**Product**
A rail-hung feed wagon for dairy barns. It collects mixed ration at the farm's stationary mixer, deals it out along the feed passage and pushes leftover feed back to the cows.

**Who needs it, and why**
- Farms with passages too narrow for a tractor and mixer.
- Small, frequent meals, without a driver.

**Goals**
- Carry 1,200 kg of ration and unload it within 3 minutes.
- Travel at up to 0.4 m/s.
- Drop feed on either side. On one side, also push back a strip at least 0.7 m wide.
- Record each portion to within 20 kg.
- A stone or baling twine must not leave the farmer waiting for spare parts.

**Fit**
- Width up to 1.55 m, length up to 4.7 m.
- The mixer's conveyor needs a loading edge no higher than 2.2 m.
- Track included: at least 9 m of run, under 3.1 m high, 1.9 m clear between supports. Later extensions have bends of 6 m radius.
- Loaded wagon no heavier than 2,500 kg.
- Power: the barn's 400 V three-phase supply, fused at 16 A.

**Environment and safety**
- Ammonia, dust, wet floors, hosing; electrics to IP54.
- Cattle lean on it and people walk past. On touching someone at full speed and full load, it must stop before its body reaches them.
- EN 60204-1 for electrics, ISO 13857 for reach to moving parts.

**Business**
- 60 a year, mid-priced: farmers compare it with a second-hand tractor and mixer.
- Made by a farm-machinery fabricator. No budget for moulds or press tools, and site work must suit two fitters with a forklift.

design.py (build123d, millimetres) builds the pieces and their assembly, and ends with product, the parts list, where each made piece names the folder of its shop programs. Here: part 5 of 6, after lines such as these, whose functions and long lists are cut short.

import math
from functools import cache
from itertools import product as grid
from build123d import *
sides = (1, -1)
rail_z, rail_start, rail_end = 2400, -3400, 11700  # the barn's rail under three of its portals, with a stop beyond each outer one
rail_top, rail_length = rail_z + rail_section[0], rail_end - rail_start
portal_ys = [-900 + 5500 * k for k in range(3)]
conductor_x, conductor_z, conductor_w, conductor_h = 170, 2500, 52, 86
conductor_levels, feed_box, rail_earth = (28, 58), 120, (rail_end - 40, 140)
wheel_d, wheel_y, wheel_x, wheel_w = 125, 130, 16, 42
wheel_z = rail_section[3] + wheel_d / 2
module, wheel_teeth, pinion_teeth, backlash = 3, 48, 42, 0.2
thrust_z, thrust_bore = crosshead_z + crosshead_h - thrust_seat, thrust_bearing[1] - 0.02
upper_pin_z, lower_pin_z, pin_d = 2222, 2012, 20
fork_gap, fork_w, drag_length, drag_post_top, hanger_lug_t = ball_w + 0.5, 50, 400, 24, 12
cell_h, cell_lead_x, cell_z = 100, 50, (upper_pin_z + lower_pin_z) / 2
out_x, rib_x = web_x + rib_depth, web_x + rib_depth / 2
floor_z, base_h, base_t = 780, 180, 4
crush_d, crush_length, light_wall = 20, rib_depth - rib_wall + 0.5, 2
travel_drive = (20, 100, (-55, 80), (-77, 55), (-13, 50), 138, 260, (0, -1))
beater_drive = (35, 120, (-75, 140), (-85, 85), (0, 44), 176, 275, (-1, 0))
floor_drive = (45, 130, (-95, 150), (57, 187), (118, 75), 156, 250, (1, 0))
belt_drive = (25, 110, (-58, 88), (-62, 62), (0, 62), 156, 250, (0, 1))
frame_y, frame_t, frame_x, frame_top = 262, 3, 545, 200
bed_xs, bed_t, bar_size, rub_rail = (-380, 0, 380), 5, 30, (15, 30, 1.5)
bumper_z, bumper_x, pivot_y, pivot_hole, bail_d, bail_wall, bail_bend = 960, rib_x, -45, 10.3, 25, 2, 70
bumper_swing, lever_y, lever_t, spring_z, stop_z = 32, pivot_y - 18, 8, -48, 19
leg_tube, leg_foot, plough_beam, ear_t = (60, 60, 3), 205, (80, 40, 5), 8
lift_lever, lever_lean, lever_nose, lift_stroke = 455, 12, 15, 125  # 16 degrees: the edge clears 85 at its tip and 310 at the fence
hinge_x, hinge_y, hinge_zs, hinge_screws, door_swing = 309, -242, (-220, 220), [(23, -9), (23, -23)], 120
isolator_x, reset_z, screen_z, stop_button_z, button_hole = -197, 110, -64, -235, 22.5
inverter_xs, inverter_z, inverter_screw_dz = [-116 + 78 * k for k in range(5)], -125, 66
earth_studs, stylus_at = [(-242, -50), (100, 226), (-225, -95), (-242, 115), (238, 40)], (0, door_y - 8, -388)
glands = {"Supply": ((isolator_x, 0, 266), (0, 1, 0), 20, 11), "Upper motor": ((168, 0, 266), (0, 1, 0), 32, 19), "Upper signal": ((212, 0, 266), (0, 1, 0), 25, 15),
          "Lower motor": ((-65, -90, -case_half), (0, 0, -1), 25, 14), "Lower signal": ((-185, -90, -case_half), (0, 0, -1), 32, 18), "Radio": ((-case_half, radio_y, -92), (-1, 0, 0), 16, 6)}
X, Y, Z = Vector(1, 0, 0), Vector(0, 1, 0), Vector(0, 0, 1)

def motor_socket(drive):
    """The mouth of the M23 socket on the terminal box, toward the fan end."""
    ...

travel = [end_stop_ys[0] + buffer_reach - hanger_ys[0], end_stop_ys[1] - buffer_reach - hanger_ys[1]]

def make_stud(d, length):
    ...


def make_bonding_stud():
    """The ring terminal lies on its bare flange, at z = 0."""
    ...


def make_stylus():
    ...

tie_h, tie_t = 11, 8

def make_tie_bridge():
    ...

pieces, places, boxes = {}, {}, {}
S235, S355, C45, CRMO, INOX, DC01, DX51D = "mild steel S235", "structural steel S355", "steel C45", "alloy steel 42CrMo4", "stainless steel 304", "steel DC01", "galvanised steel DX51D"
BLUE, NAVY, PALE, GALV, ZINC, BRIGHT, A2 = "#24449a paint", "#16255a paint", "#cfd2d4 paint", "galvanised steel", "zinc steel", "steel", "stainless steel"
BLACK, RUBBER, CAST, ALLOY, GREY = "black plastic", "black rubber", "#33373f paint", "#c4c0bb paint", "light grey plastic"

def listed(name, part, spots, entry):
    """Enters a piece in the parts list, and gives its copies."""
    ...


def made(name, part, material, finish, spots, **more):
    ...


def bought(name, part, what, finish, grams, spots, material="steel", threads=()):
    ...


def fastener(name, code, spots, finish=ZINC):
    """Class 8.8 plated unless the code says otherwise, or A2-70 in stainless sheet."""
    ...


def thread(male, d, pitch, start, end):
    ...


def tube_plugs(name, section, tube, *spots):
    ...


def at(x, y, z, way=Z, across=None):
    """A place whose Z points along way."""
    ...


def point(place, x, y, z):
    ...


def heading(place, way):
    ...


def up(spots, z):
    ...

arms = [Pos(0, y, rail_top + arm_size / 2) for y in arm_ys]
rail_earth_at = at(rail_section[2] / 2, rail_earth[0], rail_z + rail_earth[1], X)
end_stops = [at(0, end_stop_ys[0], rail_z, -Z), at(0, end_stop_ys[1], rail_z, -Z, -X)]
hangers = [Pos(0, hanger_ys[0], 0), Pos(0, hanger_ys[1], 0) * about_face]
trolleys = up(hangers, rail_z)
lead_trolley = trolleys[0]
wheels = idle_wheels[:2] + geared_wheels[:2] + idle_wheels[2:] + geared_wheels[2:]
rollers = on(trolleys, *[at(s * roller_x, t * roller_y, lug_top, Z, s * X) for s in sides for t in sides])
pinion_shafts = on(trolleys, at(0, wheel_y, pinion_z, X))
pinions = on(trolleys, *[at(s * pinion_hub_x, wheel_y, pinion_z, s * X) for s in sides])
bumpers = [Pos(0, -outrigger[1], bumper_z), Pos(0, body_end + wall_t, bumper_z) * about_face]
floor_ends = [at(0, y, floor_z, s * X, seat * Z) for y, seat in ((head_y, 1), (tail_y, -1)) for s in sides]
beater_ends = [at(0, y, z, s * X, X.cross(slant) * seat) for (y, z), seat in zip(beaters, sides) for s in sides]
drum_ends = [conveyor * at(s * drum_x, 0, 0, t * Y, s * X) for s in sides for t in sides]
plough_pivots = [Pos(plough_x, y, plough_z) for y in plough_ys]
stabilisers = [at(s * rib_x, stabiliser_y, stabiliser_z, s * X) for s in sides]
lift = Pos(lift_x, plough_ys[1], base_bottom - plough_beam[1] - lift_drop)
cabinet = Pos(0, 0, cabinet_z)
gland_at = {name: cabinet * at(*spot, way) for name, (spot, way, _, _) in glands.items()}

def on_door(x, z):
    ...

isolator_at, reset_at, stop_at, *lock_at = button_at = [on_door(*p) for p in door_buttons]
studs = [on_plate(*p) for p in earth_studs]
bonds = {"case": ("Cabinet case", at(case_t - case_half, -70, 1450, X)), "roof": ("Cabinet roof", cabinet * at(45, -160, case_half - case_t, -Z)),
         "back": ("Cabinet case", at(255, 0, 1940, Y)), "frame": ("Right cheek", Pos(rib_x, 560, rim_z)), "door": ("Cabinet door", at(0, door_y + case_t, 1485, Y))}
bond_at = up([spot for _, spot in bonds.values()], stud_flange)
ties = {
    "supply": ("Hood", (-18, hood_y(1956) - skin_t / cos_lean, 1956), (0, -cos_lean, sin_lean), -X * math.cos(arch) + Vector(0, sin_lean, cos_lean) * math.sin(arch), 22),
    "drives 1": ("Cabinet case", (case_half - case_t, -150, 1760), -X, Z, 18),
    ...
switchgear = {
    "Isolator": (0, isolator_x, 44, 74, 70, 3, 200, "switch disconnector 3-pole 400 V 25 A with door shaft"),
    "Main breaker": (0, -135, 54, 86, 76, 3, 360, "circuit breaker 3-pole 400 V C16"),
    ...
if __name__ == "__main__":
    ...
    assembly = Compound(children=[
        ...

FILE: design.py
        *tube_plugs("Drag post plug", (fork_w, fork_w, 4), "Drag post", Pos(0, 0, drag_post_top)),  # Drag post plug
        *tube_plugs("Plough beam plug", plough_beam, "Plough beam", *[at(s * out_x, 0, 0, s * X) for s in sides]),  # Plough beam plug
        *tube_plugs("Rub rail plug", rub_rail, "Rub rail", *[at(s * frame_x, 0, 0, s * X) for s in sides]),  # Rub rail plug
        *tube_plugs("Skirt bar plug", (bar_size, bar_size, light_wall), "Skirt bar", *[at(s * (frame_x - 5), 0, 0, s * X) for s in sides]),  # Skirt bar plug
        *listed("Earth stud", make_stud(6, 16), up(studs, -3), {"bought": "STUD M6x16"}),  # Earth stud
        *fastener("Earth nut", "ISO10511 M6", up(studs, 1)),  # Earth nut
        *bought("Bonding stud", make_bonding_stud(), "flanged earth weld stud M6 x 12", "copper", 5, bond_at, S235, [thread(True, 6, 1, (0, 0, 0), (0, 0, 12))]),  # Bonding stud
        *fastener("Bonding nut", "ISO10511 M6", up(bond_at, 1)),  # Bonding nut
        *made("Tie bridge", make_tie_bridge(), S235, BLUE, [at(*foot, normal, along) for _, foot, normal, along, _ in ties.values()]),  # Tie bridge
        *bought("Stylus", make_stylus(), "touch screen stylus on a cord", BLACK, 8, cabinet * Pos(*stylus_at), "ABS"),  # Stylus
    ])

    # ------------------------------------------------------------ names of copies
    def every(*names):
        """All copies of these pieces; a copy's own name stands for itself."""
        return [copy for name in names for copy in ([f"{name}-{k + 1}" for k in range(len(places[name]))] if name in places else [name])]

    def share(k, of, *names):
        """The k-th of so many equal shares of each piece's copies."""
        return [copy for name in names for copy in every(name)[k * len(places[name]) // of:(k + 1) * len(places[name]) // of]]

    def place_of(copy):
        name, _, k = copy.rpartition("-")
        return places[name][int(k) - 1]

    def bridges(*hosts):
        return [f"Tie bridge-{k}" for k, tie in enumerate(ties.values(), 1) if tie[0] in hosts]

    def bond(*names, part="stud"):
        return [f"Bonding {part}-{list(bonds).index(name) + 1}" for name in names]

    def joined(how, name, *others):
        """Each copy of a piece with those copies of the others that it meets."""
        meet = lambda a, b: all(p[0] - 0.3 < q[1] and q[0] - 0.3 < p[1] for p, q in zip(boxes[a], boxes[b]))
        return [[a, b, how] for a in every(name) for b in every(*others) if meet(a, b)]

    def put(way, travel, *names, then=None):
        """then: a second move outward, where one straight move does not reach the open."""
        if then is None:
            return [{"put": every(*names), "from": [round(v, 6) for v in way], "travel": travel}]
        return [{"put": every(*names), "path": [[round(v * travel, 4) for v in way], list(then)]}]

    def insert(travel, *names, way=Z, then=lambda spot: None):
        """Steps for copies that come in along an axis of their own."""
        ways = {}
        for copy in every(*names):
            ways.setdefault((tuple(heading(place_of(copy), way)), then(place_of(copy).position)), []).append(copy)
        return [step for (w, second), copies in ways.items() for step in put(w, travel, *copies, then=second)]

    outward = lambda spot: (math.copysign(200, spot.X), 0, 0)
    forward = lambda spot: (0, -300, 0)
    upward = lambda spot: (0, 0, 1300)
    off_floor = lambda spot: (0, 100, 1300) if spot.Z > floor_z else (0, 0, -400)

    def laid(*names):
        """Led round open, then closed by a joining link, a lacing or a coupling pin."""
        return [{"put": [copy], "in_place": "threaded"} for copy in every(*names)]

    def group(name, first, *steps):
        return [{"group": name, "steps": [{"put": every(*first)}, *sum(steps, [])]}]

    # ------------------------------------------------------------ bodies and joints
    ends = ("front", "rear")
    wheel_copies = [copy for k in range(2) for copy in share(k, 2, "Idle wheel", "Geared wheel")]
    trolley_pieces = ("Trolley plate", "Roller lug", "Catch lug", "Gear shroud", "Buffer seat", "Buffer", "Roller sleeve", "Roller bolt", "Roller washer", "Roller nut", "Wheel axle", "Wheel bearing inner", "Axle circlip", "Axle washer", "Axle nut", "Travel gearmotor",
                      "Travel torque sleeve", "Travel torque bolt", "Pinion bearing", "Pinion bearing screw", "Crosshead", "Buffer bar", "Trolley bolt", "Sling eye", "Sling eye screw", "Swivel bush", "Thrust bearing seat")
    floor_stubs, drum_stubs = every("Floor drive stub", "Floor stub"), every("Drum drive stub", "Drum stub")
    beater_stubs = ["Sprocket stub-1", "Beater drive stub-1", "Sprocket stub-2", "Beater stub-1"]
    floor_shaft = lambda k: share(k, 2, "Floor shaft tube", "Floor hub", "Floor sprocket", "Spring pin", "Floor bearing ring", "Floor collar screw") + floor_stubs[2 * k:2 * k + 2]
    beater = lambda k: share(k, 2, "Beater tube", "Beater star", "Beater comb", "Beater hub", "Beater pin", "Beater bearing ring", "Beater collar screw", "Beater sprocket", "Sprocket key", "Sprocket set screw") + beater_stubs[2 * k:2 * k + 2]
    drum = lambda k: share(k, 2, "Drum tube", "Drum disc", "Drum lagging", "Drum bearing ring", "Drum collar screw") + drum_stubs[2 * k:2 * k + 2]
    door_fittings = every("Lock housing", "Isolator plate", "Isolator knob", "Reset button", "Reset cap", "Stop button", "Stop mushroom", "Touch panel", "Touch glass")
    door_nuts = every("Panel nut M22")[:-1]
    plough_arms = ("Short plough arm", "Long plough arm")

    bodies = {
        "track": every(*list(pieces)[:list(pieces).index("Trolley plate")]),
        "front trolley": share(0, 2, *trolley_pieces, "Pulse sensor", "Sensor nut") + every("Tow arm", "Reader arm", "Wing screw", "Collector", "Marker reader", "Collector screw", "Limit sensor", "Limit sensor nut") + bridges("Trolley plate"),
        "rear trolley": share(1, 2, *trolley_pieces),
        **{f"wheel {k + 1}": [copy, *share(k, 8, "Wheel bearing outer", "Wheel circlip")] for k, copy in enumerate(wheel_copies)},
        **{f"guide roller {k + 1}": [copy] for k, copy in enumerate(every("Guide roller"))},
        **{f"{end} pinions": share(k, 2, "Pinion shaft", "Pinion", "Pinion key", "Travel key", "Pinion circlip", "Travel hollow shaft", "Pinion bearing ring", "Pinion collar screw") for k, end in enumerate(ends)},
        "floor head": floor_shaft(0) + every("Floor hollow shaft", "Floor key", "Floor circlip"),
        "floor tail": floor_shaft(1),
        "lower beater": beater(0) + every("Beater hollow shaft", "Beater key", "Beater circlip"),
        "upper beater": beater(1),
        "drive drum": drum(0) + every("Belt hollow shaft", "Drum key", "Drum circlip"),
        "idle drum": drum(1),
        **{f"{end} bumper": share(k, 2, "Bumper bail", "Bumper lever", "Seat screw") + share(k + 2, 4, "Spring seat") for k, end in enumerate(ends)},
        "door": every("Cabinet door", "Door gasket", "Hinge eye leaf", "Touch panel screw") + door_fittings + door_nuts + bridges("Cabinet door") + bond("door") + bond("door", part="nut"),
        "plough": every("Plough blade", "Plough spine", "Spine gusset", *plough_arms, "Plough arm cap", "Plough boss", "Plough bush", "Plough lever", "Plough edge", "Plough strip", "Edge bolt", "Edge nut"),
        "lift rod": every("Lift rod", "Lift pad screw", "Lift pad nut"),
        **{f"stabiliser {k}": [copy] for k, copy in enumerate(every("Stabiliser wheel"), 1)},
        "stylus": every("Stylus"),
        **{f"lock {k + 1}": share(k, 2, "Lock spindle", "Lock cam", "Cam screw") for k in range(2)},
    }

    elsewhere = {copy for copies in bodies.values() for copy in copies}
    bodies["wagon"] = [copy for copy in every(*pieces) if copy not in elsewhere]

    def hinge(name, on_body, place, moves=None, **more):
        return {"name": name, "type": "hinge", "on": on_body, "moves": moves or name, "at": point(place, 0, 0, 0), "axis": heading(place, Z), **more}

    joints = [
        {"name": "travel", "type": "slide", "on": "track", "moves": "front trolley", "at": point(lead_trolley, 0, 0, wheel_z), "axis": [0, 1, 0], "range": travel},
        # Only a bend in the rail swings the swivels; the trolleys pass bends of 5 m radius. The rail drawn is straight
        hinge("front swivel", "front trolley", trolleys[0] * Pos(0, 0, thrust_z), "wagon", range=[-45, 45]),
        hinge("rear swivel", "wagon", trolleys[1] * Pos(0, 0, thrust_z), "rear trolley", range=[-45, 45]),
        *[hinge(f"wheel {k + 1}", f"{ends[k // 4]} trolley", at(*point(p, 0, 0, wheel_w / 2), X)) for k, p in enumerate(wheels)],
        *[hinge(f"guide roller {k + 1}", f"{ends[k // 4]} trolley", p) for k, p in enumerate(rollers)],
        *[hinge(f"{end} pinions", f"{end} trolley", at(*p.position, X)) for end, p in zip(ends, pinion_shafts)],
        *[hinge(name, "wagon", p) for name, p in zip(("floor head", "floor tail", "lower beater", "upper beater", "drive drum", "idle drum"), (floor_ends + beater_ends + drum_ends)[::2])],
        *[hinge(f"{end} bumper", "wagon", p * at(0, pivot_y, 0, X), range=[0, bumper_swing]) for end, p in zip(ends, bumpers)],
        {"name": "plough lift", "type": "slide", "on": "wagon", "moves": "lift rod", "at": point(lift, 0, 0, 0), "axis": [1, 0, 0], "range": [0, lift_stroke]},
        hinge("plough", "wagon", plough_pivots[1] * at(0, 0, 0, Y), range=[0, 16]),
        *[hinge(f"stabiliser {k}", "wagon", p) for k, p in enumerate(stabilisers, 1)],
        hinge("door", "wagon", cabinet * Pos(hinge_x, hinge_y, 0), range=[0, door_swing], after={"lock 1": 90, "lock 2": 90}, holds_by="hand"),
        *[hinge(f"lock {k}", "door", p, range=[0, 90], holds_by=[f"Lock housing-{k}", f"Lock spindle-{k}"]) for k, p in enumerate(lock_at, 1)],
        {"name": "stylus", "type": "ball", "on": "door", "moves": "stylus", "at": point(cabinet, *stylus_at), "axis": [0, 0, 1], "slack": True},
    ]
    stops = [
        *[{"joint": "travel", "at": travel[k], "between": [f"Buffer-{2 * k + 1}", f"End stop-{k + 1}"]} for k in range(2)],
        *[{"joint": f"{end} bumper", "at": angle, "between": [f"Bumper lever-{2 * k + 1}", f"{piece}-{2 * k + 1}"]}
          for k, end in enumerate(ends) for angle, piece in ((0, "Stop sleeve"), (bumper_swing, "Bumper bracket"))],
        {"joint": "door", "at": door_swing, "between": ["Hinge eye leaf-1", "Hinge pin leaf-1"]},
    ]
    couples = [
        *[{"follows": f"wheel {k + 1}", "drive": "travel", "ratio": -360 / (math.pi * wheel_d), "between": ["Rail-1", wheel_copies[k]], "friction": True} for k in (1, 2, 6)],
        *[{"follows": f"{end} pinions", "drive": f"wheel {4 * k + 3}", "ratio": -wheel_teeth / pinion_teeth, "between": [f"Pinion-{2 * k + 1}", f"Geared wheel-{2 * k + 1}"]} for k, end in enumerate(ends)],
        *[{"follows": f"wheel {4 * k + 4}", "drive": f"{end} pinions", "ratio": -pinion_teeth / wheel_teeth, "between": [f"Geared wheel-{2 * k + 2}", f"Pinion-{2 * k + 2}"]} for k, end in enumerate(ends)],
        {"follows": "floor tail", "drive": "floor head", "between": ["Floor sprocket-3", "Floor sprocket-1"], "belt": "Right floor chain-1"},
        {"follows": "floor tail", "drive": "floor head", "between": ["Floor sprocket-4", "Floor sprocket-2"], "belt": "Left floor chain-1"},
        {"follows": "upper beater", "drive": "lower beater", "between": ["Beater sprocket-2", "Beater sprocket-1"], "belt": "Beater chain-1"},
        {"follows": "idle drum", "drive": "drive drum", "between": ["Drum lagging-3", "Drum lagging-1"], "belt": "Cross belt-1"},
    ]

    # ------------------------------------------------------------ joins: MAG fillets on carbon steel, TIG on stainless and thin sheet
    cheeks, uprights = ("Right cheek", "Left cheek"), ("Front upright", "Upright", "Right rear upright", "Left rear upright")
    welds = [("Post", "Foot plate", "Post cap"), ("Crossbeam", "Post cap", "Stiffener"), ("Stop web", "Stop foot", "End stop"), ("Trolley plate", "Roller lug", "Catch lug", "Gear shroud", "Buffer seat"),
             ("Base channel", "Floor bearer", "Return runner", "Sensor lug", *uprights, "Front post", *cheeks, "Torque strap", "Jack lug", "Plough beam"), ("Plough leg", "Plough beam", "Plough ear"), ("Raker", "Front post"),
             ("Plough blade", "Plough spine", "Spine gusset", *plough_arms), ("Plough spine", "Spine gusset", *plough_arms), ("Plough boss", *plough_arms), ("Plough lever", "Long plough arm"),
             *[(c, "Front post", "Raker", "Front upright", "Front tie", "Bearing pad", "Wrap ring", "Guard pillar", "Chain guard pillar", "Beater torque eye", "Speed sensor lug") for c in cheeks],
             ("Top beam", "Front arm", "Cross arm", "Hanger lug", "Drag post"), ("Arm plate", "Front arm", "Cross arm"), ("Tail ledge", "Rear wall"), ("Ledge rib", "Tail ledge", "Rear wall"), ("Strap eye", "Torque strap"),
             ("Floor hub", "Floor shaft tube", "Floor sprocket"), ("Beater tube", "Beater star", "Beater hub"), *[(comb, *share(k, 2, "Beater star")) for k in range(2) for comb in share(k, 2, "Beater comb")], ("Guard rim", "Guard face"),
             ("Conveyor side", "Conveyor beam", "Rub rail", "Bed bar", "Skirt bar", "Tension lug"), ("Drum disc", *drum_stubs), ("Drum tube", *every("Drum disc")[1::2]), ("Belt torque eye", "Take-up plate"),
             ("Bumper lever", "Bumper bail"), ("Hood", "Hood rib", "Right gusset", "Left gusset"), ("Front panel", "Duct lug", "Duct boot"),
             ("Cabinet case", "Cabinet roof", "Cabinet floor"), ("Apron bracket", "Cabinet floor"), ("Hinge eye leaf", "Cabinet door")]
    joins = [
        *[join for weld in welds for join in joined("weld", *weld)],
        *[join for k, tie in enumerate(ties.values(), 1) for join in joined("weld", f"Tie bridge-{k}", tie[0])], *joined("press", "Earth stud", "Mounting plate"),
        *[join for name, (host, _) in bonds.items() for join in joined("weld", *bond(name), host)], *joined("weld", "Drum bearing stud", "Take-up plate"),
        *joined("crimp", "Frame rivet nut", "Floor bearer", *uprights[2:], "Front post", "Raker", "Front tie"), *joined("crimp", "Base channel", "Base rivet nut", "Belly rivet nut"),
        *joined("crimp", "Belly rivet nut", "Plough beam"), *joined("crimp", "Outrigger rivet nut", "Bumper outrigger"), *joined("crimp", "Station rivet nut", "Rear wall"),
        *joined("crimp", "Wall rivet nut", *uprights), *joined("crimp", "Hatch rivet nut", *cheeks), *joined("crimp", "Arm rivet nut", "Conductor arm"),
        *joined("crimp", "Side rivet nut", "Conveyor side"), *joined("crimp", "Skirt rivet nut", "Skirt bar", "Tail ledge"), *joined("crimp", "Chute rivet nut", "Chute cover"), *joined("crimp", "Bed rivet nut", "Bed bar"),
        *joined("crimp", "Apron rivet nut", "Apron bracket"), *joined("crimp", "Plate rivet nut", "Mounting plate"),
        *joined("crimp", "Conveyor rivet nut", "Conveyor side"), *joined("crimp", "Gusset rivet nut", "Right gusset", "Left gusset"),
        *joined("press", "Wheel bearing outer", *wheel_copies), *joined("press", "Crosshead", "Swivel bush", "Thrust bearing seat"),
        *joined("press", "Swivel seal", "Swivel collar"), *joined("press", "Torque bush", "Strap eye", "Beater torque eye"), *joined("press", "Belt torque bush", "Belt torque eye"), *joined("press", "Plough bush", "Plough boss"),
        *joined("press", "Plough arm cap", *plough_arms),
        *joined("press", "Spring pin", "Floor hub", *floor_stubs), *joined("press", "Beater pin", "Beater hub", *beater_stubs), *joined("press", "Rail marker", "Conductor arm"), *joined("press", "Standoff", "Mounting plate"), *joined("press", "Hinge nut", "Cabinet case"),
        *joined("linked", "Safety hook", "Safety chain", *every("Hanger lug")[::2]), *joined("glue", "Touch glass", "Touch panel"),
        *[join for name in pieces if name.endswith(" plug") for join in joined("press", name, name.removesuffix(" plug"))], *joined("press", "Conductor housing", "Conductor feed", "Conductor cap"),
        # One hanger clamps the conductor line; it slides in the others as it warms
        *joined("clamp", "Conductor hanger", "Conductor housing"), *[join for name in switchgear for join in joined("snap", name, "Power rail", "Control rail")],
        *joined("glue", "Drum lagging", "Drum tube"), *joined("glue", "Door gasket", "Cabinet door"), *joined("glue", "Bearing cap", "Drum bearing"),
    ]
    for name in pieces:
        if name.endswith("circlip"):
            pieces[name]["flexible"] = True
    pieces["Split pin"]["set"] = True

    # ------------------------------------------------------------ order of assembly
    # Every screw without a lock nut goes in with medium threadlocker, which is not listed as a join
    def portal_steps(k):
        own = lambda *names: share(k, len(portal_ys), *names)
        return group(f"portal {k + 1}", own("Crossbeam"), insert(60, *own("Stiffener"), way=Y), put(-Z, 50, *own("Post cap")), put(-Z, 50, *own("Post")), put(-Z, 50, *own("Foot plate")))

    def arm_steps(k):
        own = lambda *names: share(k, len(arms), *names)
        return group(f"arm {k + 1}", own("Conductor arm"), put(-Z, 30, *own("Arm rivet nut"))) + put(Z, 150, f"@arm {k + 1}")

    def end_stop_steps(k):
        own = lambda *names: share(k, 2, *names)
        return group(f"end stop {k + 1}", own("Stop foot"), put(-Z, 50, *own("Stop web")), put(heading(end_stops[k], -Y), 50, *own("End stop"))) + put(-Z, 100, f"@end stop {k + 1}")

    def wheel_steps(k):
        inward = heading(wheels[k], -Z)
        bearings = [put(inward, 60, *share(2 * k + n, 16, "Wheel bearing inner", "Wheel bearing outer")) for n in range(2)]
        return group(f"wheel {k + 1}", [wheel_copies[k]], *bearings, put(inward, 20, f"Wheel circlip-{k + 1}"), insert(90, f"Wheel axle-{k + 1}"), put(inward, 20, f"Axle circlip-{k + 1}"))

    def trolley_side_steps(k):
        own, inward = lambda *names: share(k, 4, *names), heading(pinions[k], -Z)
        mine = [4 * (k // 2) + k % 2 + n for n in (0, 2)]
        sensor = [insert(30, *bridges("Trolley plate")), insert(80, "Pulse sensor-1"), insert(45, "Sensor nut-1", "Sensor nut-2"), insert(80, "Limit sensor"), insert(45, "Limit sensor nut")] if k == 1 else []
        return group(f"trolley side {k + 1}", own("Trolley plate"), put(inward, 40, *own("Roller lug", "Catch lug", "Gear shroud", "Buffer seat")),
                     *[insert(60, *own(name)) for name in ("Roller bolt", "Roller sleeve", "Guide roller", "Roller washer", "Roller nut")],
                     *sensor, *[wheel_steps(n) + put(inward, 60, f"@wheel {n + 1}") + insert(30, f"Axle washer-{n + 1}") + insert(30, f"Axle nut-{n + 1}") for n in mine])

    def trolley_steps(k):
        own, across = lambda *names: share(k, 2, *names), Vector(heading(trolleys[k], X))
        drive = group(f"{ends[k]} drive", own("Pinion shaft"), insert(20, *own("Pinion key", "Travel key")), put(across, 220, *own("Travel gearmotor", "Travel hollow shaft")),
                      insert(100, *own("Pinion")), insert(70, *own("Pinion circlip")))
        wings = [put(X, 40, "Tow arm"), put(-X, 40, "Reader arm"), insert(30, "Wing screw"), put(X, 100, "Collector"), put(-Y, 80, "Marker reader"), insert(20, "Collector screw")]
        return group(f"{ends[k]} trolley", own("Crosshead"), put(-Z, 60, *own("Swivel bush")), put(Z, 30, *own("Thrust bearing seat", "Thrust bearing race")), put(-Z, 120, *own("Swivel fork")),
                     insert(60, *own("Swivel collar")), insert(70, *own("Swivel seal")), insert(50, *own("Swivel nut")), insert(50, *own("Split pin")),
                     trolley_side_steps(2 * k), put(across, 200, f"@trolley side {2 * k + 1}"), put(-across, 200, *own("Buffer bar")), put(-across, 200, *own("Sling eye")), insert(30, *own("Sling eye screw")), insert(50, *share(2 * k, 4, "Trolley bolt")),
                     drive, put(-across, 300, f"@{ends[k]} drive"), trolley_side_steps(2 * k + 1), put(-across, 200, f"@trolley side {2 * k + 2}"), insert(50, *share(2 * k + 1, 4, "Trolley bolt")),
                     insert(60, *own("Pinion bearing", "Pinion bearing ring")), insert(40, *own("Pinion bearing screw", "Pinion collar screw")),
                     put(-Z, 80, *own("Travel torque sleeve")), insert(85, *own("Travel torque bolt")), insert(30, *own("Buffer")), *wings * (k == 0))

    def floor_shaft_steps(k):
        own = lambda *names: share(k, 2, *names)
        return (group(f"floor shaft {k + 1}", own("Floor shaft tube"), insert(30, *own("Floor hub")), insert(50, *own("Floor sprocket"))) + put(-Z, 700, f"@floor shaft {k + 1}")
                + insert(200, *floor_stubs[2 * k:2 * k + 2]) + put((2 * k - 1) * Y, 90, *own("Spring pin")))

    def beater_steps(k):
        stars = [put(X, 900, star) for star in share(k, 2, "Beater star")]
        return (group(f"beater {k + 1}", [f"Beater tube-{k + 1}"], *stars, insert(80, *share(k, 2, "Beater comb"), way=X), insert(90, *share(k, 2, "Beater hub"))) + put(-Y, 1100, f"@beater {k + 1}")
                + insert(200, *beater_stubs[2 * k:2 * k + 2]) + insert(80, *share(k, 2, "Beater pin")))

    def drum_steps(k):
        end = lambda n: group(f"drum end {n + 1}", [drum_stubs[n]], *[insert(120, disc, way=-Z) for disc in share(n, 4, "Drum disc")[::-1]]) + put(heading(drum_ends[n], Z), 130, f"@drum end {n + 1}")
        return group(f"drum {k + 1}", [f"Drum tube-{k + 1}"], end(2 * k), end(2 * k + 1), insert(450, *share(k, 2, "Drum lagging"))) + put(sides[k] * X, 130, f"@drum {k + 1}")

    def take_up_steps(k):
        own = lambda *names: share(k, 4, *names)
        return (group(f"take-up {k + 1}", own("Take-up plate"), put(Y, 50, "Belt torque eye") * (k == 0), insert(30, *own("Drum bearing stud"))) + put(heading(drum_ends[k], Z), 200, f"@take-up {k + 1}")
                + insert(200, *own("Drum bearing", "Drum bearing ring")) + insert(30, *own("Drum collar screw", "Drum bearing nut", "Take-up screw")))

    def outrigger_steps(k):
        own = lambda *names: share(k, 2, *names)
        return (group(f"outrigger {k + 1}", own("Bumper outrigger"), insert(30, *bridges("Bumper outrigger")) * (k == 0), insert(30, *own("Outrigger rivet nut"), way=-Z))
                + put(-Y, 100, f"@outrigger {k + 1}") + [step for screw, s in zip(own("Outrigger screw"), sides) for step in put(-Y, 30, screw, then=(0, 0, s * 100))])

    def bumper_steps(k):
        own, out = lambda *names: share(k, 2, *names), heading(bumpers[k], -Y)
        bail = group(f"{ends[k]} bail", own("Bumper bail"), insert(60, *own("Bumper lever"), way=Y), insert(20, *share(k + 2, 4, "Spring seat")), insert(20, *own("Seat screw")))
        return (put(out, 60, *own("Bumper bracket")) + put(out, 90, *share(k, 4, "Spring seat")) + put(out, 100, *share(k, 4, "Bracket screw"), *share(k + 2, 4, "Bracket screw"))
                + put(out, 90, *own("Bumper spring")) + bail + put(out, 120, f"@{ends[k]} bail")
                + put(Z, 130, *own("Pivot spacer")) + put(Z, 130, *own("Stop sleeve")) + insert(85, *own("Pivot bolt", "Bumper stop bolt")) + insert(25, *own("Pivot nut", "Bumper stop nut"))
                + put(Z, 90, *own("Bumper switch")) + insert(20, *own("Switch screw")))

    def hanger_steps(k):
        own = lambda *names: share(k, 2, *names)
        eye = lambda n: group(f"rod end {n}", [f"Rod end-{n}"], insert(50, f"Rod end nut-{n}", way=-Z)) + put(heading(place_of(f"Rod end-{n}"), -Z), 40, f"@rod end {n}")
        inward, aside = Vector(heading(hangers[k], Y)), (700, 0, 35)
        along = lambda name, *moves, **more: [{"put": [f"@{ends[k]} {name}"], "path": [list(move) for move in moves], **more}]
        swung_up = {"at": point(hangers[k], 0, 0, lower_pin_z), "axis": heading(hangers[k], -X), "angle": 45}  # between the link's legs, into the fork
        return (group(f"{ends[k]} drag link", own("Drag link"), *[eye(4 * k + n) for n in range(5, 9)]) + along("drag link", -100 * Z, -70 * inward, aside)
                + group(f"{ends[k]} cell", own("Load cell"), eye(2 * k + 1), eye(2 * k + 2)) + along("cell", 80 * inward, aside, turn=swung_up))

    def pin_steps(k):
        """The plough's two pins, or the stabilisers'."""
        return insert(120, *share(k, 2, "Plough pin")) + insert(40, *share(k, 2, "Plough washer")) + insert(40, *share(k, 2, "Plough nut"))

    def each_side(travel, *names):
        return [step for k, s in enumerate(sides) for step in put(s * X, travel, *share(k, 2, *names))]

    weld_frame = [
        each_side(100, "Base channel"), put(-Z, 100, "Return runner"), each_side(80, "Jack lug"), put(-Z, 60, "Plough beam", "Sensor lug"), put(-Z, 60, "Plough leg"),
        put(-X, 100, *share(0, 2, "Plough ear")), put(Y, 100, *share(1, 2, "Plough ear")), put(Z, 60, *uprights, "Front post"),
        put(Z, 60, "Raker"), put(Z, 1200, *cheeks), put(Z, 80, "Front tie"),
        group("torque strap", ["Torque strap"], insert(40, "Strap eye")), put(X, 60, "@torque strap"),
        insert(100, "Bearing pad", "Guard pillar", "Chain guard pillar", "Wrap ring"), put(-X, 100, "Beater torque eye"), put(X, 100, "Speed sensor lug"),
        insert(100, *bridges("Base channel", "Plough beam", "Plough leg", *cheeks), *bond("frame")),
        insert(30, "Frame rivet nut", "Base rivet nut", "Belly rivet nut", "Hatch rivet nut", way=-Z), insert(40, "Wall rivet nut", way=-Z, then=upward), insert(30, "Plough beam plug")]
    fit_floor = [
        put(Y, 2900, "Floor pan"), put(Z, 1300, "Wear strip"), insert(40, "Strip screw"), insert(50, "Floor bearing bolt", "Tail bearing bolt"), floor_shaft_steps(0), floor_shaft_steps(1), insert(100, "Slot cover"),
        insert(230, "Floor bearing", "Floor bearing ring"), insert(50, "Tail bearing washer"), insert(50, "Floor collar screw", "Floor bearing nut", "Tail bearing nut"), insert(20, "Jack nut", then=outward), insert(110, "Jack screw", then=outward),
        put(-X, 60, "Sensor nut-4", then=-700 * Z), insert(100, "Pulse sensor-2"), insert(55, "Sensor nut-3"),
        laid("Right floor chain", "Left floor chain"), insert(3, "Slat", way=X, then=off_floor), insert(40, "Slat screw", then=off_floor), insert(15, "Slat nut", then=off_floor)]
    fit_walls = [
        put(Z, 1200, "Side wall"), insert(30, "Wall screw"),
        group("top beam", ["Top beam"], insert(50, "Front arm", "Cross arm", way=X), insert(50, "Arm plate", way=X), put(Z, 50, "Hanger lug", "Drag post"), insert(30, *bridges("Top beam", "Front arm"), "Top beam plug", "Drag post plug")), put(Z, 300, "@top beam"),
        insert(100, "Cheek bolt", "Rib bolt"), insert(70, "Crush sleeve"), insert(30, "Top beam nut"),
        group("beater roof", ["Beater roof"], insert(30, *bridges("Beater roof"))), put(Z, 320, "@beater roof"), insert(25, "Roof screw"), insert(70, "Roof nut")]
    fit_drives = [
        beater_steps(1), beater_steps(0), insert(220, "Beater bearing", "Beater bearing ring"), insert(40, "Beater collar screw", "Beater bearing screw"), insert(20, "Sprocket key", "Beater key", "Floor key"),
        insert(60, "Beater sprocket"), insert(25, "Sprocket set screw"), laid("Beater chain"), insert(110, "Chain tensioner", "Chain rider"), insert(30, "Tensioner screw"),
        put(X, 100, "Speed sensor nut-2"), insert(80, "Speed sensor", then=outward), insert(45, "Speed sensor nut-1", then=outward), insert(60, "Torque bush", way=-Z),
        group("beater drive", ["Beater gearmotor", "Beater hollow shaft"], insert(40, "Torque pin-2")), put(-X, 200, "@beater drive"),
        group("floor drive", ["Floor reducer", "Floor motor", "Floor hollow shaft"], insert(40, "Torque pin-1")), put(X, 200, "@floor drive"), insert(20, "Beater circlip", "Floor circlip")]
    fit_conveyor = [
        group("cross conveyor", ["Bed bar"], insert(100, "Conveyor side", way=-Y), insert(50, "Conveyor beam", "Rub rail", way=-Y), insert(100, "Skirt bar", way=Y), insert(50, "Tension lug"),
              insert(30, "Conveyor rivet nut", "Side rivet nut", "Bed rivet nut", way=-Z), insert(30, *every("Skirt rivet nut")[:8], way=-Z, then=upward), insert(30, "Rub rail plug", "Skirt bar plug"), put(X, 1000, "Slider bed"), insert(20, "Bed screw"), drum_steps(0), drum_steps(1), *[take_up_steps(k) for k in range(4)],
              insert(20, "Drum key"), put(Y, 60, "Belt torque bush"), group("belt drive", ["Belt gearmotor", "Belt hollow shaft"], insert(40, "Belt torque pin")), put(Y, 200, "@belt drive"), insert(20, "Drum circlip", "Bearing cap"),
              laid("Cross belt"), insert(20, "Tension nut"), insert(60, "Tension screw"),
              insert(100, "Belt skirt", way=Y), insert(100, "Skirt strip-1", "Spill plate", way=Y), insert(25, *every("Skirt screw")[:8]),
              group("tray", ["Belt tray"], put(Z, 100, "Belt scraper"), insert(30, "Scraper screw")), put(-Z, 120, "@tray"), insert(20, "Tray screw", "Centre screw")),
        put(-Z, 200, "Chute shield"), insert(25, "Shield screw"), put(-Z, 450, "@cross conveyor"), insert(30, "Conveyor bolt"),
        insert(200, "Chute cover", way=X), insert(30, "Chute rivet nut", way=-Z), insert(200, "Chute cheek", way=X), insert(20, "Chute screw", then=outward)]
    fit_ends = [
        group("rear wall", ["Rear wall"], put(-Y, 50, "Ledge rib"), put(-Y, 400, "Tail ledge"), insert(50, *bridges("Rear wall")),
              insert(30, *every("Skirt rivet nut")[8:], way=-Z), insert(30, "Tail skirt", way=Y), insert(30, "Skirt strip-2", way=Y), insert(25, *every("Skirt screw")[8:]),
              insert(30, "Station rivet nut", way=-Z), put(Y, 60, "Rear station", "Rear stop mushroom", "Rear reset cap"), insert(25, "Station screw")),
        put((0, 0.28, 0.96), 50, "@rear wall", then=400 * Y),
        group("front panel", ["Front panel"], put(-Y, 50, "Duct lug", "Duct boot", *bridges("Front panel")),
              put(Y, 60, "Feed deflector"), insert(25, "Deflector bolt"), insert(20, "Deflector nut")), put(-Y, 200, "@front panel"),
        group("hood", ["Hood"], put(Y, 400, "Hood rib"), put(-Y, 400, "Right gusset", "Left gusset"), insert(30, *bridges("Hood")), insert(30, "Gusset rivet nut", way=-Z)), insert(40, "Hood spacer"), put(-Y, 500, "@hood"), put(Z, 100, "Chafe cap"),
        insert(40, "Hood screw", "Panel screw"), outrigger_steps(0), outrigger_steps(1), bumper_steps(0), bumper_steps(1),
        group("plough", ["Plough blade"], insert(60, "Plough spine", way=-Y), insert(60, "Spine gusset", way=-Y), put(X, 150, *plough_arms), insert(70, "Plough boss"), put(Z, 50, "Plough lever"),
              insert(30, "Plough bush", "Plough arm cap"), insert(50, "Plough edge", way=Y), insert(50, "Plough strip", way=Y), insert(40, "Edge bolt"), insert(20, "Edge nut", then=lambda spot: (0, 0, -150))),
        put(Y, 200, "Stabiliser wheel"), pin_steps(1), put(-Z, 500, "@plough"), pin_steps(0),
        group("plough lift", ["Lift actuator", "Lift rod"], insert(30, "Lift pad nut"), insert(50, "Lift pad screw")), put(-Z, 150, "@plough lift", then=300 * Y), insert(150, "Lift screw")]
    fit_cabinet = [
        group("cabinet", ["Cabinet case"], put(Z, 60, "Cabinet roof"), put(-Z, 60, "Cabinet floor"), put(-Z, 40, "Apron bracket"), insert(60, *bridges("Cabinet case", "Cabinet roof"), "Hinge nut", *bond("case", "roof"), then=forward),
              insert(30, *bond("back")), insert(30, "Apron rivet nut", way=-Z),
              insert(40, *[f"{name} gland" for name in glands]), put(Z, 40, "Beacon base", "Beacon lens"), insert(60, "Panel nut M16", "Panel nut M25-2", "Panel nut M32-2", every("Panel nut M22")[-1], then=forward),
              put(-Y, 20, "Panel nut M20", "Panel nut M25-1", "Panel nut M32-1", then=(0, -300, -150)),
              put(-X, 40, "Radio", "Radio lid"), insert(45, "Radio screw", then=forward)),
        put(-Y, 300, "@cabinet"), insert(260, "Plate spacer"),
        group("mounting plate", ["Mounting plate"], insert(30, "Standoff", "Earth stud", "Plate rivet nut", way=-Z), insert(30, "Power rail", "Control rail", "Inverter"), insert(20, "Rail screw", "Inverter screw"),
              put(-Y, 60, *switchgear, "Isolator shaft"),
              insert(30, "Weighing board"), insert(20, "Board screw")),
        put(-Y, 300, "@mounting plate"), insert(45, "Cabinet screw")]
    close_covers = [
        insert(260, "Earth nut"), insert(45, *bond("case", "roof", part="nut"), then=forward), insert(30, *bond("back", "frame", part="nut")),
        group("door", ["Cabinet door"], put(X, 40, "Hinge eye leaf", "Hinge pin leaf"), insert(30, *bridges("Cabinet door"), *bond("door")), insert(30, *bond("door", part="nut")), put(Y, 40, "Door gasket"), put(-Y, 70, *door_fittings, "Lock spindle"),
              put(Y, 60, *door_nuts), put(Y, 30, "Lock cam"), insert(20, "Touch panel screw", "Cam screw")),
        put(X, 5.3, "@door", then=-100 * Y), insert(40, "Hinge screw"),
        put(-Y, 100, "Down duct"), put(-Y, 100, "Cross duct"), insert(15, "Duct screw"), put(-Z, 20, "Apron", then=-100 * Y), insert(20, "Apron screw"), put(-Y, 50, "Stylus"),
        group("drive guard", ["Guard face"], put(X, 40, "Guard rim")), put(-X, 250, "@drive guard"), put(X, 200, "Chain guard"), insert(80, "Hatch cover"), insert(25, "Guard screw", "Hatch screw"),
        put(-Z, 60, "Front belly guard", then=-1200 * X), put(-Z, 150, "Middle belly guard", then=-1200 * X), put(-Z, 80, "Rear belly guard", then=600 * Y), insert(20, "Belly screw", then=outward)]
    order = sum([
        portal_steps(0), [{"put": ["@portal 1"]}], *[portal_steps(k) + put(Z, 100, f"@portal {k + 1}") for k in range(1, len(portal_ys))],
        put(-Z, 300, "Rail"), insert(40, "Rail bolt"), insert(25, "Rail nut", then=lambda spot: (0, math.copysign(200, min((spot.Y - y for y in portal_ys), key=abs)), 0)),
        *[arm_steps(k) for k in range(len(arms))], insert(60, "Arm bolt"), put(-X, 60, "Rail marker"), insert(30, "Conductor arm plug"), put(-Z, 60, "Conductor hanger"),
        put(-Y, rail_length, "Conductor housing", "Conductor strip"), put(-X, 100, "Limit flag"), insert(30, "Flag bolt"), insert(25, "Flag nut"),
        trolley_steps(0), put(-Y, rail_length / 2, "@front trolley"), trolley_steps(1), put(Y, rail_length / 2, "@rear trolley"),
        put(Y, 60, "Conductor feed"), insert(70, "Rail earth bolt"), put(-Y, 60, "Conductor cap"), insert(30, "Rail earth nut", then=lambda spot: (0, 200, 0)), end_stop_steps(0), end_stop_steps(1), insert(45, "End stop bolt"), insert(30, "End stop nut", then=outward),
        group("wagon", ["Floor bearer"], *weld_frame, *fit_floor, *fit_walls, *fit_drives, *fit_conveyor, *fit_ends, *fit_cabinet),
        put(-Z, 15, "@wagon", then=2200 * X), hanger_steps(0), hanger_steps(1),
        insert(300, "Upper pin", "Lower pin"), insert(300, "Pin washer"), insert(300, "Pin nut"), laid("Safety hook", "Safety chain"), *close_covers], [])

    # ------------------------------------------------------------ wiring
    # 400 V, three phases, 9 A (16 A at the start): conductor line > collector > isolator > main breaker C16 > K1 > K2 > terminals > five inverters.
    # 24 V, 3 A: main breaker > control breaker C4 > power supply 5 A > fuse 4 A > controller and safety relay, which feed what hangs on them.
    # Its 0 V is earthed at the supply and nowhere else (0 V bond: PELV to EN 60204-1), so a first earth fault blows the fuse, and a phase on a brake core trips the inverter.
    # 5 V, 50 mA: the weighing board's converter > both load cells. Their screens go to the mounting plate through two of the board's standoffs, apart from 0 V.
    # Inverter 1: floor motor, 2 A; 2: belt motor, 1.6 A (Lower motors). 3: beater motor, 3.4 A; 4 and 5: front and rear travel motor, 1.1 A each (Upper motors).
    # Each inverter's overload trip is set to its one motor. The floor runs only while the upper beater is up to speed, and stops when its own chain's pulses fail.
    # Brakes, 24 V, 0.85 A each: a safe output of the safety relay (Travel stop) > the brake contact of inverter 4 or 5 > motor cable.
    # Plough actuator, 24 V, 1.5 A (Lower signals): fed by a safe output, steered by the controller. It works while the wagon stands and the brakes draw nothing, and lifts for every run toward +Y.
    # Controller inputs: wheel pulses, marker reader (Upper signals), floor chain pulses, beater speed, plough at its end (Lower signals), relay status. Outputs: beacon, buzzer, plough up and down.
    # RS-485: inverters, weighing board, touch panel, radio.
    # Earth: conductor line > rail; two shoes and two cores > two studs of the galvanised mounting plate > terminals, inverters, motors, power supply; plate > case > door and frame.
    # Heat: about 200 W in a feeding run, which the cabinet's 1.3 m2 of steel sheds between runs. The barn's board has a 16 A fuse and a type B residual current breaker.
    # Safety relay inputs, two channels each: front stop and reset buttons (Door), rear stop and reset buttons, both bumper switches (Lower signals), limit sensor (Upper signals).
    # A stop button, bumper or flag takes away the feed of brakes and plough and both STO pairs at once (Feed stop: inverters 1 to 3; Travel stop: 4 and 5), and drops K1 and K2.
    # To come off an obstacle or a flag, the reset button at that end is held. Only travel is freed, and its inverters hold it safely to 50 mm/s away from that button;
    # the bumper that then leads and both stop buttons stay live.
    def end(copy, by, spot, out, **more):
        return {"on": copy, "by": by, "at": list(spot), "out": list(out), **more}

    def outlet(copy, spot, out, by="lead", **more):
        return end(copy, by, point(place_of(copy), *spot), heading(place_of(copy), out), **more)

    def lug(stud, out, spot=None):
        """A ring terminal under the nut of an earth stud."""
        spot = spot or (studs[int(stud[-1]) - 1] if stud.startswith("Earth") else place_of(stud))
        return end(stud, "ring M6", spot.position, out, row=heading(spot, Z))

    def motor_plug(copy, drive, **more):
        return outlet(copy, motor_socket(drive), X, "M23 6", **more)

    def edge_terminals(name, side, x=0, pitch=None, tier=0):
        """Screw terminals in the top (1) or bottom (-1) of a unit on the rail; further tiers lie nearer the rail."""
        _, _, width, height, depth, poles, *_ = switchgear[name]
        return end(f"{name}-1", "ferrule", point(places[name][0], x, side * height / 2, depth - 30 - 18 * tier), side * Z, row=[1, 0, 0], pitch=pitch or width / poles)

    def front_terminals(name, side, x=0, pitch=4.5):
        """Push-in terminals in its upper (1) or lower (-1) shoulder."""
        _, _, _, height, depth, *_ = switchgear[name]
        return end(f"{name}-1", "ferrule", point(places[name][0], x, side * (height / 2 - 6), depth - 16), -Y, row=[1, 0, 0], pitch=pitch)

    def inverter(k, side, x=0, out=68):
        """Mains terminals on top (1), motor terminals below (-1)."""
        return end(f"Inverter-{k}", "ferrule", point(places["Inverter"][k - 1], x, side * 58, out), side * Z, row=[1, 0, 0], pitch=5)

    def relay_outputs(x):
        return outlet("Safety relay-1", (x, 0, switchgear["Safety relay"][4]), Z, "ferrule", row=[0, 0, 1], pitch=4.5)

    def control_terminals(inverters, spot):
        return {f"drive {k}": outlet(f"Inverter-{k}", (*spot, 130), Z, "ferrule", row=[0, 0, 1], pitch=3.5) for k in inverters}

    def daisy(name, source, inverters, spot, lead, hop, kind, cores, amps):
        """A cable from the source to a row of terminals on the first inverter's front, and one from each to the next; the wires loop through in twin ferrules."""
        drives = control_terminals(inverters, spot)
        hops = list(zip(["source", *drives], drives))
        runs = [lead, *[[a, hop, b] for a, b in hops[1:]]]
        return harness(name, on_bench, {"source": source, **drives}, runs, cables=[cable(kind, a, b, cores, amps) for a, b in hops])

    def holds(*names):
        """Ties and glands by name; the supply's conduit ends in a cuff at its gland."""
        def hold(name):
            if name == "cuff":
                return {"at": point(gland_at["Supply"], 0, 0, 40), "along": heading(gland_at["Supply"], -Z)}
            if name in glands:
                return {"by": f"{name} gland-1", "at": point(gland_at[name], 0, 0, 10), "along": heading(gland_at[name], Z)}
            _, foot, normal, along, d = ties[name]
            return {"tie": f"Tie bridge-{list(ties).index(name) + 1}", "at": point(at(*foot, normal, along), 0, 0, tie_h + d / 2), "along": list(along)}
        return {name: hold(name) for name in names}

    def harness(name, after, ends, runs, wires=(), cables=()):
        stations = [s for run in runs for s in (run["via"] if isinstance(run, dict) else run) if isinstance(s, str) and s not in ends]
        return {"name": name, "after": after, "ends": ends, "holds": holds(*stations), "runs": runs, "wires": list(wires), "cables": list(cables)}

    def dressed(*via, cover="ties"):
        return {"via": list(via), "dressed": True, "cover": cover}

    def conduit(bore, *via):
        """Corrugated conduit, where feed falls on a cable or cattle reach it."""
        return {"via": list(via), "cover": f"conduit {bore}"}

    def wires(a, b, size, cores, amps):
        return [[net, f"{a}.{k}", f"{b}.{k}", f"{size} {colour}", 0 if net == "PE" else amps] for k, (net, colour) in enumerate(cores.items(), 1)]

    def cable(kind, a, b, cores, amps, first="12345678", second="12345678", more=()):
        """first, second: the pins that the cores take in turn, at each end."""
        return {"kind": kind, "from": a, "to": b, "cores": [*[[net, p, q, colour, 0 if net == "PE" else amps] for (net, colour), p, q in zip(cores.items(), first, second)], *more]}

    def link(name, a, b, length, rise, size, cores, amps):
        """A short bridge of wires between two rows of terminals that face the same way."""
        out = Vector(a["out"])
        top = max(Vector(e["at"]).dot(out) for e in (a, b)) + rise
        corners = [list(Vector(e["at"]) + out * (top - Vector(e["at"]).dot(out))) for e in (a, b)]
        return harness(name, on_bench, {"a": a, "b": b}, [dressed("a", length, *corners, "b")], wires("a", "b", size, cores, amps))

    def phases(motor):
        return {f"{motor} U": "brown", f"{motor} V": "black", f"{motor} W": "grey", "PE": "green-yellow"}

    def bus(name):
        return {**dc, f"{name}_A": "green", f"{name}_B": "yellow"}

    def channels(name):
        return {f"{name} 1 out": "brown", f"{name} 1 back": "white", f"{name} 2 out": "blue", f"{name} 2 back": "black"}

    on_bench, on_floor, on_rail = "Board screw-4", "Cabinet screw-4", "Pin nut-6"
    mains, earth, dc = {"L1": "brown", "L2": "black", "L3": "grey"}, {"PE": "green-yellow"}, {"+24V": "brown", "GND": "blue"}
    behind = lambda switch: {f"{net} {switch}": colour for net, colour in mains.items()}
    two_of = lambda cores: dict(list(cores.items())[:2])
    travel_stop = {"Travel STO 1": "black", "Travel STO 2": "white", "GND": "blue", "Brake feed": "brown", "Creep back 1": "grey", "Creep back 2": "pink", "Creep ahead 1": "red", "Creep ahead 2": "violet"}
    MAINS, BOND, FINE, DATA = "2.5 mm2 600 V", "4 mm2 600 V", "0.5 mm2", "4x0.25 screened cable"
    M23 = "126345"  # 6-pole power insert: phases on 1, 2 and 6, earth on the leading third contact, brake on 4 and 5
    M23_REVERSED = "216345"  # the rear trolley faces the other way, so its motor has two phases exchanged
    M12 = "1342"  # IEC 60947-5-2: brown +24 V on 1, blue 0 V on 3, black output on 4, white second or normally closed output on 2
    harnesses = [
        harness("Line feed", "Conductor cap-1", {"barn": {"by": "open", "at": [conductor_x, rail_end + feed_box + 80, rail_top + 100], "out": [0, 0, -1]}, "line": outlet("Conductor feed-1", (0, feed_box, conductor_h / 2), Y)},
                [["line", 225, "barn"]], cables=[cable("4x2.5 cable", "barn", "line", mains | earth, 9)]),
        harness("Supply", on_floor, {"collector": outlet("Collector-1", (0, 25, -110), -Z, "M23 6", after=on_rail), "jacket": {"by": "strip", "at": point(gland_at["Supply"], 0, 0, -24), "along": [0, -1, 0], "body": "wagon"},
                                    "isolator": front_terminals("Isolator", 1, pitch=14.7), "earth": lug("Earth stud-1", Z), "second earth": lug("Earth stud-4", Z)},
                [["collector", 520, [180, 315, 2110], [165, 265, 1975], [70, 272, 1925], "supply"],
                 conduit(16, "supply", 535, [-100, 305, 2015], [-170, 290, 2036], [-245, 250, 2022], [-278, 185, 1984], [-235, 115, 1948], "cuff"),
                 ["cuff", 30, "Supply", 34, "jacket", 155, [-197, -112, 1915], "isolator"],
                 ["jacket", 385, [-240, -65, 1925], [-262, -55, 1800], "earth"], ["jacket", 185, [-228, -48, 1925], [-242, -40, 1860], "second earth"]],
                wires("jacket", "isolator", MAINS, mains, 9) + [["PE", f"jacket.{k}", f"{stud}.1", f"{MAINS} green-yellow"] for k, stud in ((4, "earth"), (5, "second earth"))],
                [cable("5x2.5 cable", "collector", "jacket", mains | earth, 9, first=M23, more=[["PE", "4", "5", "green-yellow", 0]])]),
        link("Isolator link", edge_terminals("Isolator", -1), edge_terminals("Main breaker", -1), 113, 32, MAINS, behind("Q1"), 9),
        harness("Breaker links", on_bench, {"breaker": edge_terminals("Main breaker", 1), "k1": edge_terminals("First contactor", 1), "control": edge_terminals("Control breaker", 1)},
                [dressed("breaker", 114, [-135, -68, 1923], [-72, -88, 1923], "k1"), dressed("breaker", 350, [-135, -68, 1942], [132, -68, 1942], "control")],
                wires("breaker", "k1", MAINS, behind("F1"), 9) + wires("breaker", "control", MAINS, two_of(behind("F1")), 0.3)),
        link("Contactor link", edge_terminals("First contactor", -1), edge_terminals("Second contactor", -1), 103, 32, MAINS, behind("K1"), 9),
        link("Terminal link", edge_terminals("Second contactor", 1), edge_terminals("Power terminals", 1, -5), 134, 32, MAINS, behind("K2"), 9),
        harness("Earth link", on_bench, {"stud": lug("Earth stud-2", Z), "terminal": edge_terminals("Power terminals", 1, 15)},
                [["stud", 75, [95, -40, 1926], "terminal"]], wires("stud", "terminal", MAINS, earth, 0)),
        link("Supply earth", front_terminals("Power terminals", 1, 15), front_terminals("Power supply", 1, -12), 180, 26, "1.5 mm2 600 V", earth, 0),
        harness("0 V bond", on_bench, {"supply": edge_terminals("Power supply", -1, 16), "stud": lug("Earth stud-5", Z)},
                [["supply", 125, [225, -70, 1762], "stud"]], [["GND>PE", "supply.1", "stud.1", f"{MAINS} green-yellow", 0]]),
        harness("Case earth", on_floor, {"plate": lug("Earth stud-3", -Z), "case": lug(*bond("case"), Z)}, [["plate", 140, [-255, -50, 1515], "case"]], wires("plate", "case", MAINS, earth, 0)),
        harness("Frame earth", on_floor, {"case": lug(*bond("back"), Z), "frame": lug(*bond("frame"), -Y)},
                [["case", 410, [262, 50, 1995], [280, 220, 2005], "bond", 305, [400, 455, 2020], "frame"]], wires("case", "frame", BOND, earth, 0)),
        harness("Rail earth", "Conductor cap-1", {"box": outlet("Conductor feed-1", (-conductor_w / 2 - 3, feed_box / 2, conductor_h / 2), -X), "rail": lug("Rail earth bolt-1", Y, rail_earth_at)},
                [["box", 185, "rail"]], wires("box", "rail", BOND, earth, 0)),
        harness("Inverter feed", on_bench, {"a": edge_terminals("Power terminals", -1), "b": inverter(5, 1, out=50)},
                [dressed("a", 316, [70, -58, 1648], [inverter_xs[4], -72, 1648], "b")], wires("a", "b", MAINS, behind("K2") | earth, 9)),
        *[link(f"Inverter link {k}", inverter(k + 1, 1, out=out), inverter(k, 1, out=out), 127, 34, MAINS, behind("K2") | earth, 8) for k, out in ((1, 80), (2, 110), (3, 80), (4, 110))],
        link("Control feed", edge_terminals("Control breaker", -1), edge_terminals("Power supply", -1, -12), 100, 24, "1.5 mm2 600 V", two_of(behind("F2")), 0.3),
        link("24 V feed", front_terminals("Power supply", -1, 12), front_terminals("Control terminals", 1), 283, 28, "1.5 mm2", {"+24V unfused": "brown", "GND": "blue"}, 3),
        link("Controller feed", front_terminals("Control terminals", -1), front_terminals("Controller", -1, 60), 104, 26, "0.75 mm2", dc, 3),
        link("Relay feed", front_terminals("Controller", -1, -55), front_terminals("Safety relay", -1, 18), 94, 26, "0.75 mm2", dc | {"Relay status": "white", "Plough feed": "red"}, 2.2),
        *[link(f"{k} coil", front_terminals("Safety relay", 1, x), front_terminals(name, -1), 233, rise, FINE,
               {f"{k} coil": "red", "GND": "blue", f"{k} mirror out": "white", f"{k} mirror back": "black"}, 0.1) for k, name, x, rise in (("K1", "First contactor", -14, 42), ("K2", "Second contactor", 14, 27))],
        daisy("Inverter bus", edge_terminals("Controller", -1, -35, 4.5), range(1, 6), (0, -42), ["source", 290, [-160, -100, 1620], [-165, -175, 1560], [-140, -200, 1510], "drive 1"], 122,
              "3x0.25 twisted data cable", {"DRIVES_A": "green", "DRIVES_B": "yellow", "GND": "blue"}, 0.05),
        daisy("Feed stop", relay_outputs(12), (1, 2, 3), (0, 49), ["source", 195, [-148, -205, 1652], "drive 1"], 122, "3x0.5 cable", {"Feed STO 1": "black", "Feed STO 2": "white", "GND": "blue"}, 0.1),
        harness("Travel stop", on_bench, {"source": relay_outputs(26), **control_terminals((4, 5), (0, 49))},
                [dressed("source", 449, [-164, -180, 1708], [inverter_xs[3], -180, 1708], [inverter_xs[3], -180, 1596], "drive 4"), dressed("drive 4", 118, *[[x, -180, 1596] for x in inverter_xs[3:]], "drive 5")],
                wires("source", "drive 4", FINE, travel_stop, 1.7) + wires("drive 4", "drive 5", FINE, travel_stop, 0.85)),

        harness("Weighing bus", on_bench, {"controller": front_terminals("Controller", 1, 55), "board": {"board": "Weighing board-1", "ref": "J1"}},
                [["controller", 300, [0, -165, 1715], [80, -150, 1712], "board"]], cables=[cable(DATA, "controller", "board", bus("BUS"), 0.1)]),
        harness("Beacon", on_floor, {"controller": front_terminals("Controller", 1, 30), "beacon": outlet("Beacon base-1", (0, 0, -12), -Z)},
                [["controller", 280, [-50, -170, 1775], [-10, -170, 1880], "beacon"]], cables=[cable("3x0.34 cable", "controller", "beacon", {"Beacon": "brown", "GND": "blue", "Buzzer": "black"}, 0.15)]),
        harness("Radio", on_floor, {"controller": front_terminals("Controller", -1, -28), "radio": outlet("Radio-1", (-42, 0, -58), -Z)},
                [["radio", 330, [-365, -110, 1720], [-392, -110, 1625], "Radio", 300, [-215, -150, 1600], [-140, -175, 1660], "controller"]], cables=[cable(DATA, "controller", "radio", bus("RADIO"), 0.1)]),
        harness("Door", on_floor, {"panel": end("Touch panel-1", "pluggable 3.81 4", point(on_door(0, screen_z), 50, -55, -22), -Z, row=[1, 0, 0]),
                                  "reset": end("Reset button-1", "ferrule", point(reset_at, 11, 0, -35), X, row=[0, 0, 1], pitch=4), "stop": end("Stop button-1", "ferrule", point(stop_at, 11, 0, -32), X, row=[0, 1, 0], pitch=4),
                                  "controller": front_terminals("Controller", 1, 5), "relay": front_terminals("Safety relay", -1, -13), "leaf": lug(*bond("door"), X), "roof": lug(*bond("roof"), X)},
                [["leaf", 105, "door 1"], ["door 4", 105, "roof"], ["panel", 100, "door 1"], ["stop", 110, "door 1"], {"via": ["reset", 392, [100, -230, 1750], [105, -232, 1560], [80, -232, 1500], "door 1"], "cover": "ties"},
                 {"via": ["door 1", 150, "door 2", 330, [195, -205, 1670], "door 3", 220, "door 4", 205, "door 5"], "cover": "spiral"}, ["door 5", 300, [-105, -185, 1880], [-82, -165, 1765], "controller"],
                 {"via": ["door 5", 392, [-140, -180, 1890], [-190, -175, 1720], "relay"], "cover": "spiral"}],
                wires("leaf", "roof", "2.5 mm2 flex", earth, 0) + wires("stop", "relay", f"{FINE} flex", channels("Stop"), 0.05) + [[net, f"reset.{k}", f"relay.{k + 4}", f"{FINE} flex violet", 0.05] for k, net in enumerate(channels("Reset"), 1)],
                [cable(DATA, "controller", "panel", bus("PANEL"), 0.3)]),
        harness("Upper motors", on_floor, {"front drive": inverter(4, -1, 18, 92), "rear drive": inverter(5, -1, -18, 92), "beater drive": inverter(3, -1, 22, 92), "beater": motor_plug("Beater gearmotor-1", beater_drive),
                                          **{e: motor_plug(f"Travel gearmotor-{k}", travel_drive, after=on_rail) for k, e in enumerate(ends, 1)}},
                [["front drive", 255, [200, -130, 1415], "drives 2"], ["rear drive", 225, [224, -124, 1430], "drives 2"], ["beater drive", 357, [120, -150, 1408], [215, -160, 1408], "drives 2"],
                 ["drives 2", 243, "drives 1", 340, [262, -148, 1850], [200, -100, 1932], "Upper motor", 485, [120, 140, 1960], [-20, 250, 2005], "drives 3", 185, "travel 1"],
                 conduit(21, "travel 1", 445, "travel 2"), conduit(12, "travel 2", 740, [-120, 1220, 2140], "front"),
                 conduit(12, "travel 2", 365, "travel 3", 354, "travel 4", 930, [120, 1790, 2010], [260, 1850, 2150], [170, 1930, 2300], "rear"),
                 ["drives 3", 565, [-170, 450, 2048], [-400, 490, 2025], "beater 1", 243, "beater 2", 420, [-565, 990, 1990], [-530, 1025, 1880], "beater 3", 233, "beater 4", 365, [-555, 1050, 1330], "beater"]],
                cables=[cable("4x1.5 screened cable", "beater drive", "beater", phases("Beater"), 3.4, second=M23),
                        *[cable("6x0.75 screened cable", f"{e} drive", e, phases(e.title()) | {f"{e.title()} brake +": "red", f"{e.title()} brake -": "white"}, 1.1, second=pins) for e, pins in zip(ends, (M23, M23_REVERSED))]]),
        harness("Upper signals", on_floor, {**{f"{e} socket": {"board": "Weighing board-1", "ref": f"J{k + 1}", "keyed": "coding pins", "fitted_in_place": True} for k, e in enumerate(ends, 1)},
                                           **{f"{e} cell": outlet(f"Load cell-{k}", (cell_lead_x, 0, 0), X, "M12 5", after=on_rail) for k, e in enumerate(ends, 1)},
                                           "wheel input": front_terminals("Controller", 1, -20), "reader input": front_terminals("Controller", 1, -45), "limit input": edge_terminals("Safety relay", 1, 13, 4.5),
                                           "limit": outlet("Limit sensor-1", (0, 0, 66), Z, "M12 4", after=on_rail, exit=[0, 0.6, -0.8], keyed="yellow sleeve"),
                                           "wheel": outlet("Pulse sensor-1", (0, 0, 66), Z, "M12 4", after=on_rail, exit=[0, 0, -1]), "reader": outlet("Marker reader-1", (0, -20, -97), -Z, "M12 4", after=on_rail)},
                [["front socket", 335, [225, -95, 1745], [245, -75, 1880], "Upper signal"], ["rear socket", 380, [235, -105, 1725], [255, -80, 1880], "Upper signal"],
                 ["wheel input", 270, [-105, -150, 1800], "inputs"], ["reader input", 285, [-130, -152, 1800], "inputs"], ["limit input", 290, [-168, -122, 1860], [-130, -120, 1930], "inputs"],
                 ["inputs", 360, [140, -112, 1918], [200, -70, 1915], "Upper signal"],
                 {"via": ["Upper signal", 380, [215, 200, 1975], "sensors"], "cover": "spiral"}, ["sensors", 210, "cells 1"],
                 conduit(8, "cells 1", 450, "cells 2", 365, "cells 3", 354, "cells 4", 482, [48, 1860, 1972], "cells 5", 292, [58, 2240, 1976], "cells 6", 345, [-100, 2450, 2020], [-145, 2510, 2090], "rear cell"),
                 ["cells 1", 295, [165, 610, 2030], [145, 550, 2108], "front cell"],
                 ["sensors", 165, [215, 420, 2025], "loop foot", 525, [-100, 405, 2062], [-190, 400, 2130], "loop head", 275, [-150, 395, 2400], "wheel"], ["loop head", 210, [-140, 360, 2205], [-190, 310, 2215], "reader"],
                 ["loop head", 320, [-145, 440, 2400], "limit"]],
                cables=[*[cable(DATA, f"{e} socket", f"{e} cell", {"EXC": "red", f"SIG{k}P": "green", f"SIG{k}N": "white", "GND": "black"}, 0.02, more=[["SCREEN", "5", "5", "screen", 0]]) for k, e in enumerate(ends, 1)],
                        cable("3x0.34 cable", "wheel input", "wheel", dc | {"Wheel pulse": "black"}, 0.02, second=M12), cable("4x0.34 cable", "reader input", "reader", dc | {"Marker": "black", "Home": "white"}, 0.05, second=M12),
                        cable("4x0.34 cable", "limit input", "limit", dc | {"Limit OSSD 1": "black", "Limit OSSD 2": "white"}, 0.02, second=M12)]),
        harness("Lower motors", on_floor, {"floor drive": inverter(1, -1, 24), "belt drive": inverter(2, -1), "floor": motor_plug("Floor motor-1", floor_drive), "belt": motor_plug("Belt gearmotor-1", belt_drive)},
                [["floor drive", 120, "Lower motor"], ["belt drive", 120, "Lower motor"],
                 ["Lower motor", 420, [0, -70, 1285], [150, -30, 1335], "floor 1", 320, [430, -18, 1332], "floor 2", 356, "floor 3"],
                 conduit(16, "floor 3", 545, [490, -35, 762], [572, 10, 770], [560, 160, 870], "floor 4", 595, "floor 5"), conduit(10, "floor 5", 405, [555, 1010, 950], "floor"),
                 conduit(10, "floor 5", 755, [550, 1035, 895], [590, 1030, 780], [565, 950, 655], [460, 870, 628], "belt 1", 153, "belt 2", 400, [85, 810, 550], [95, 730, 425], "belt")],
                cables=[cable("4x0.75 screened cable", f"{name} drive", name, phases(name.title()), amps, second=M23) for name, amps in (("floor", 2), ("belt", 1.6))]),
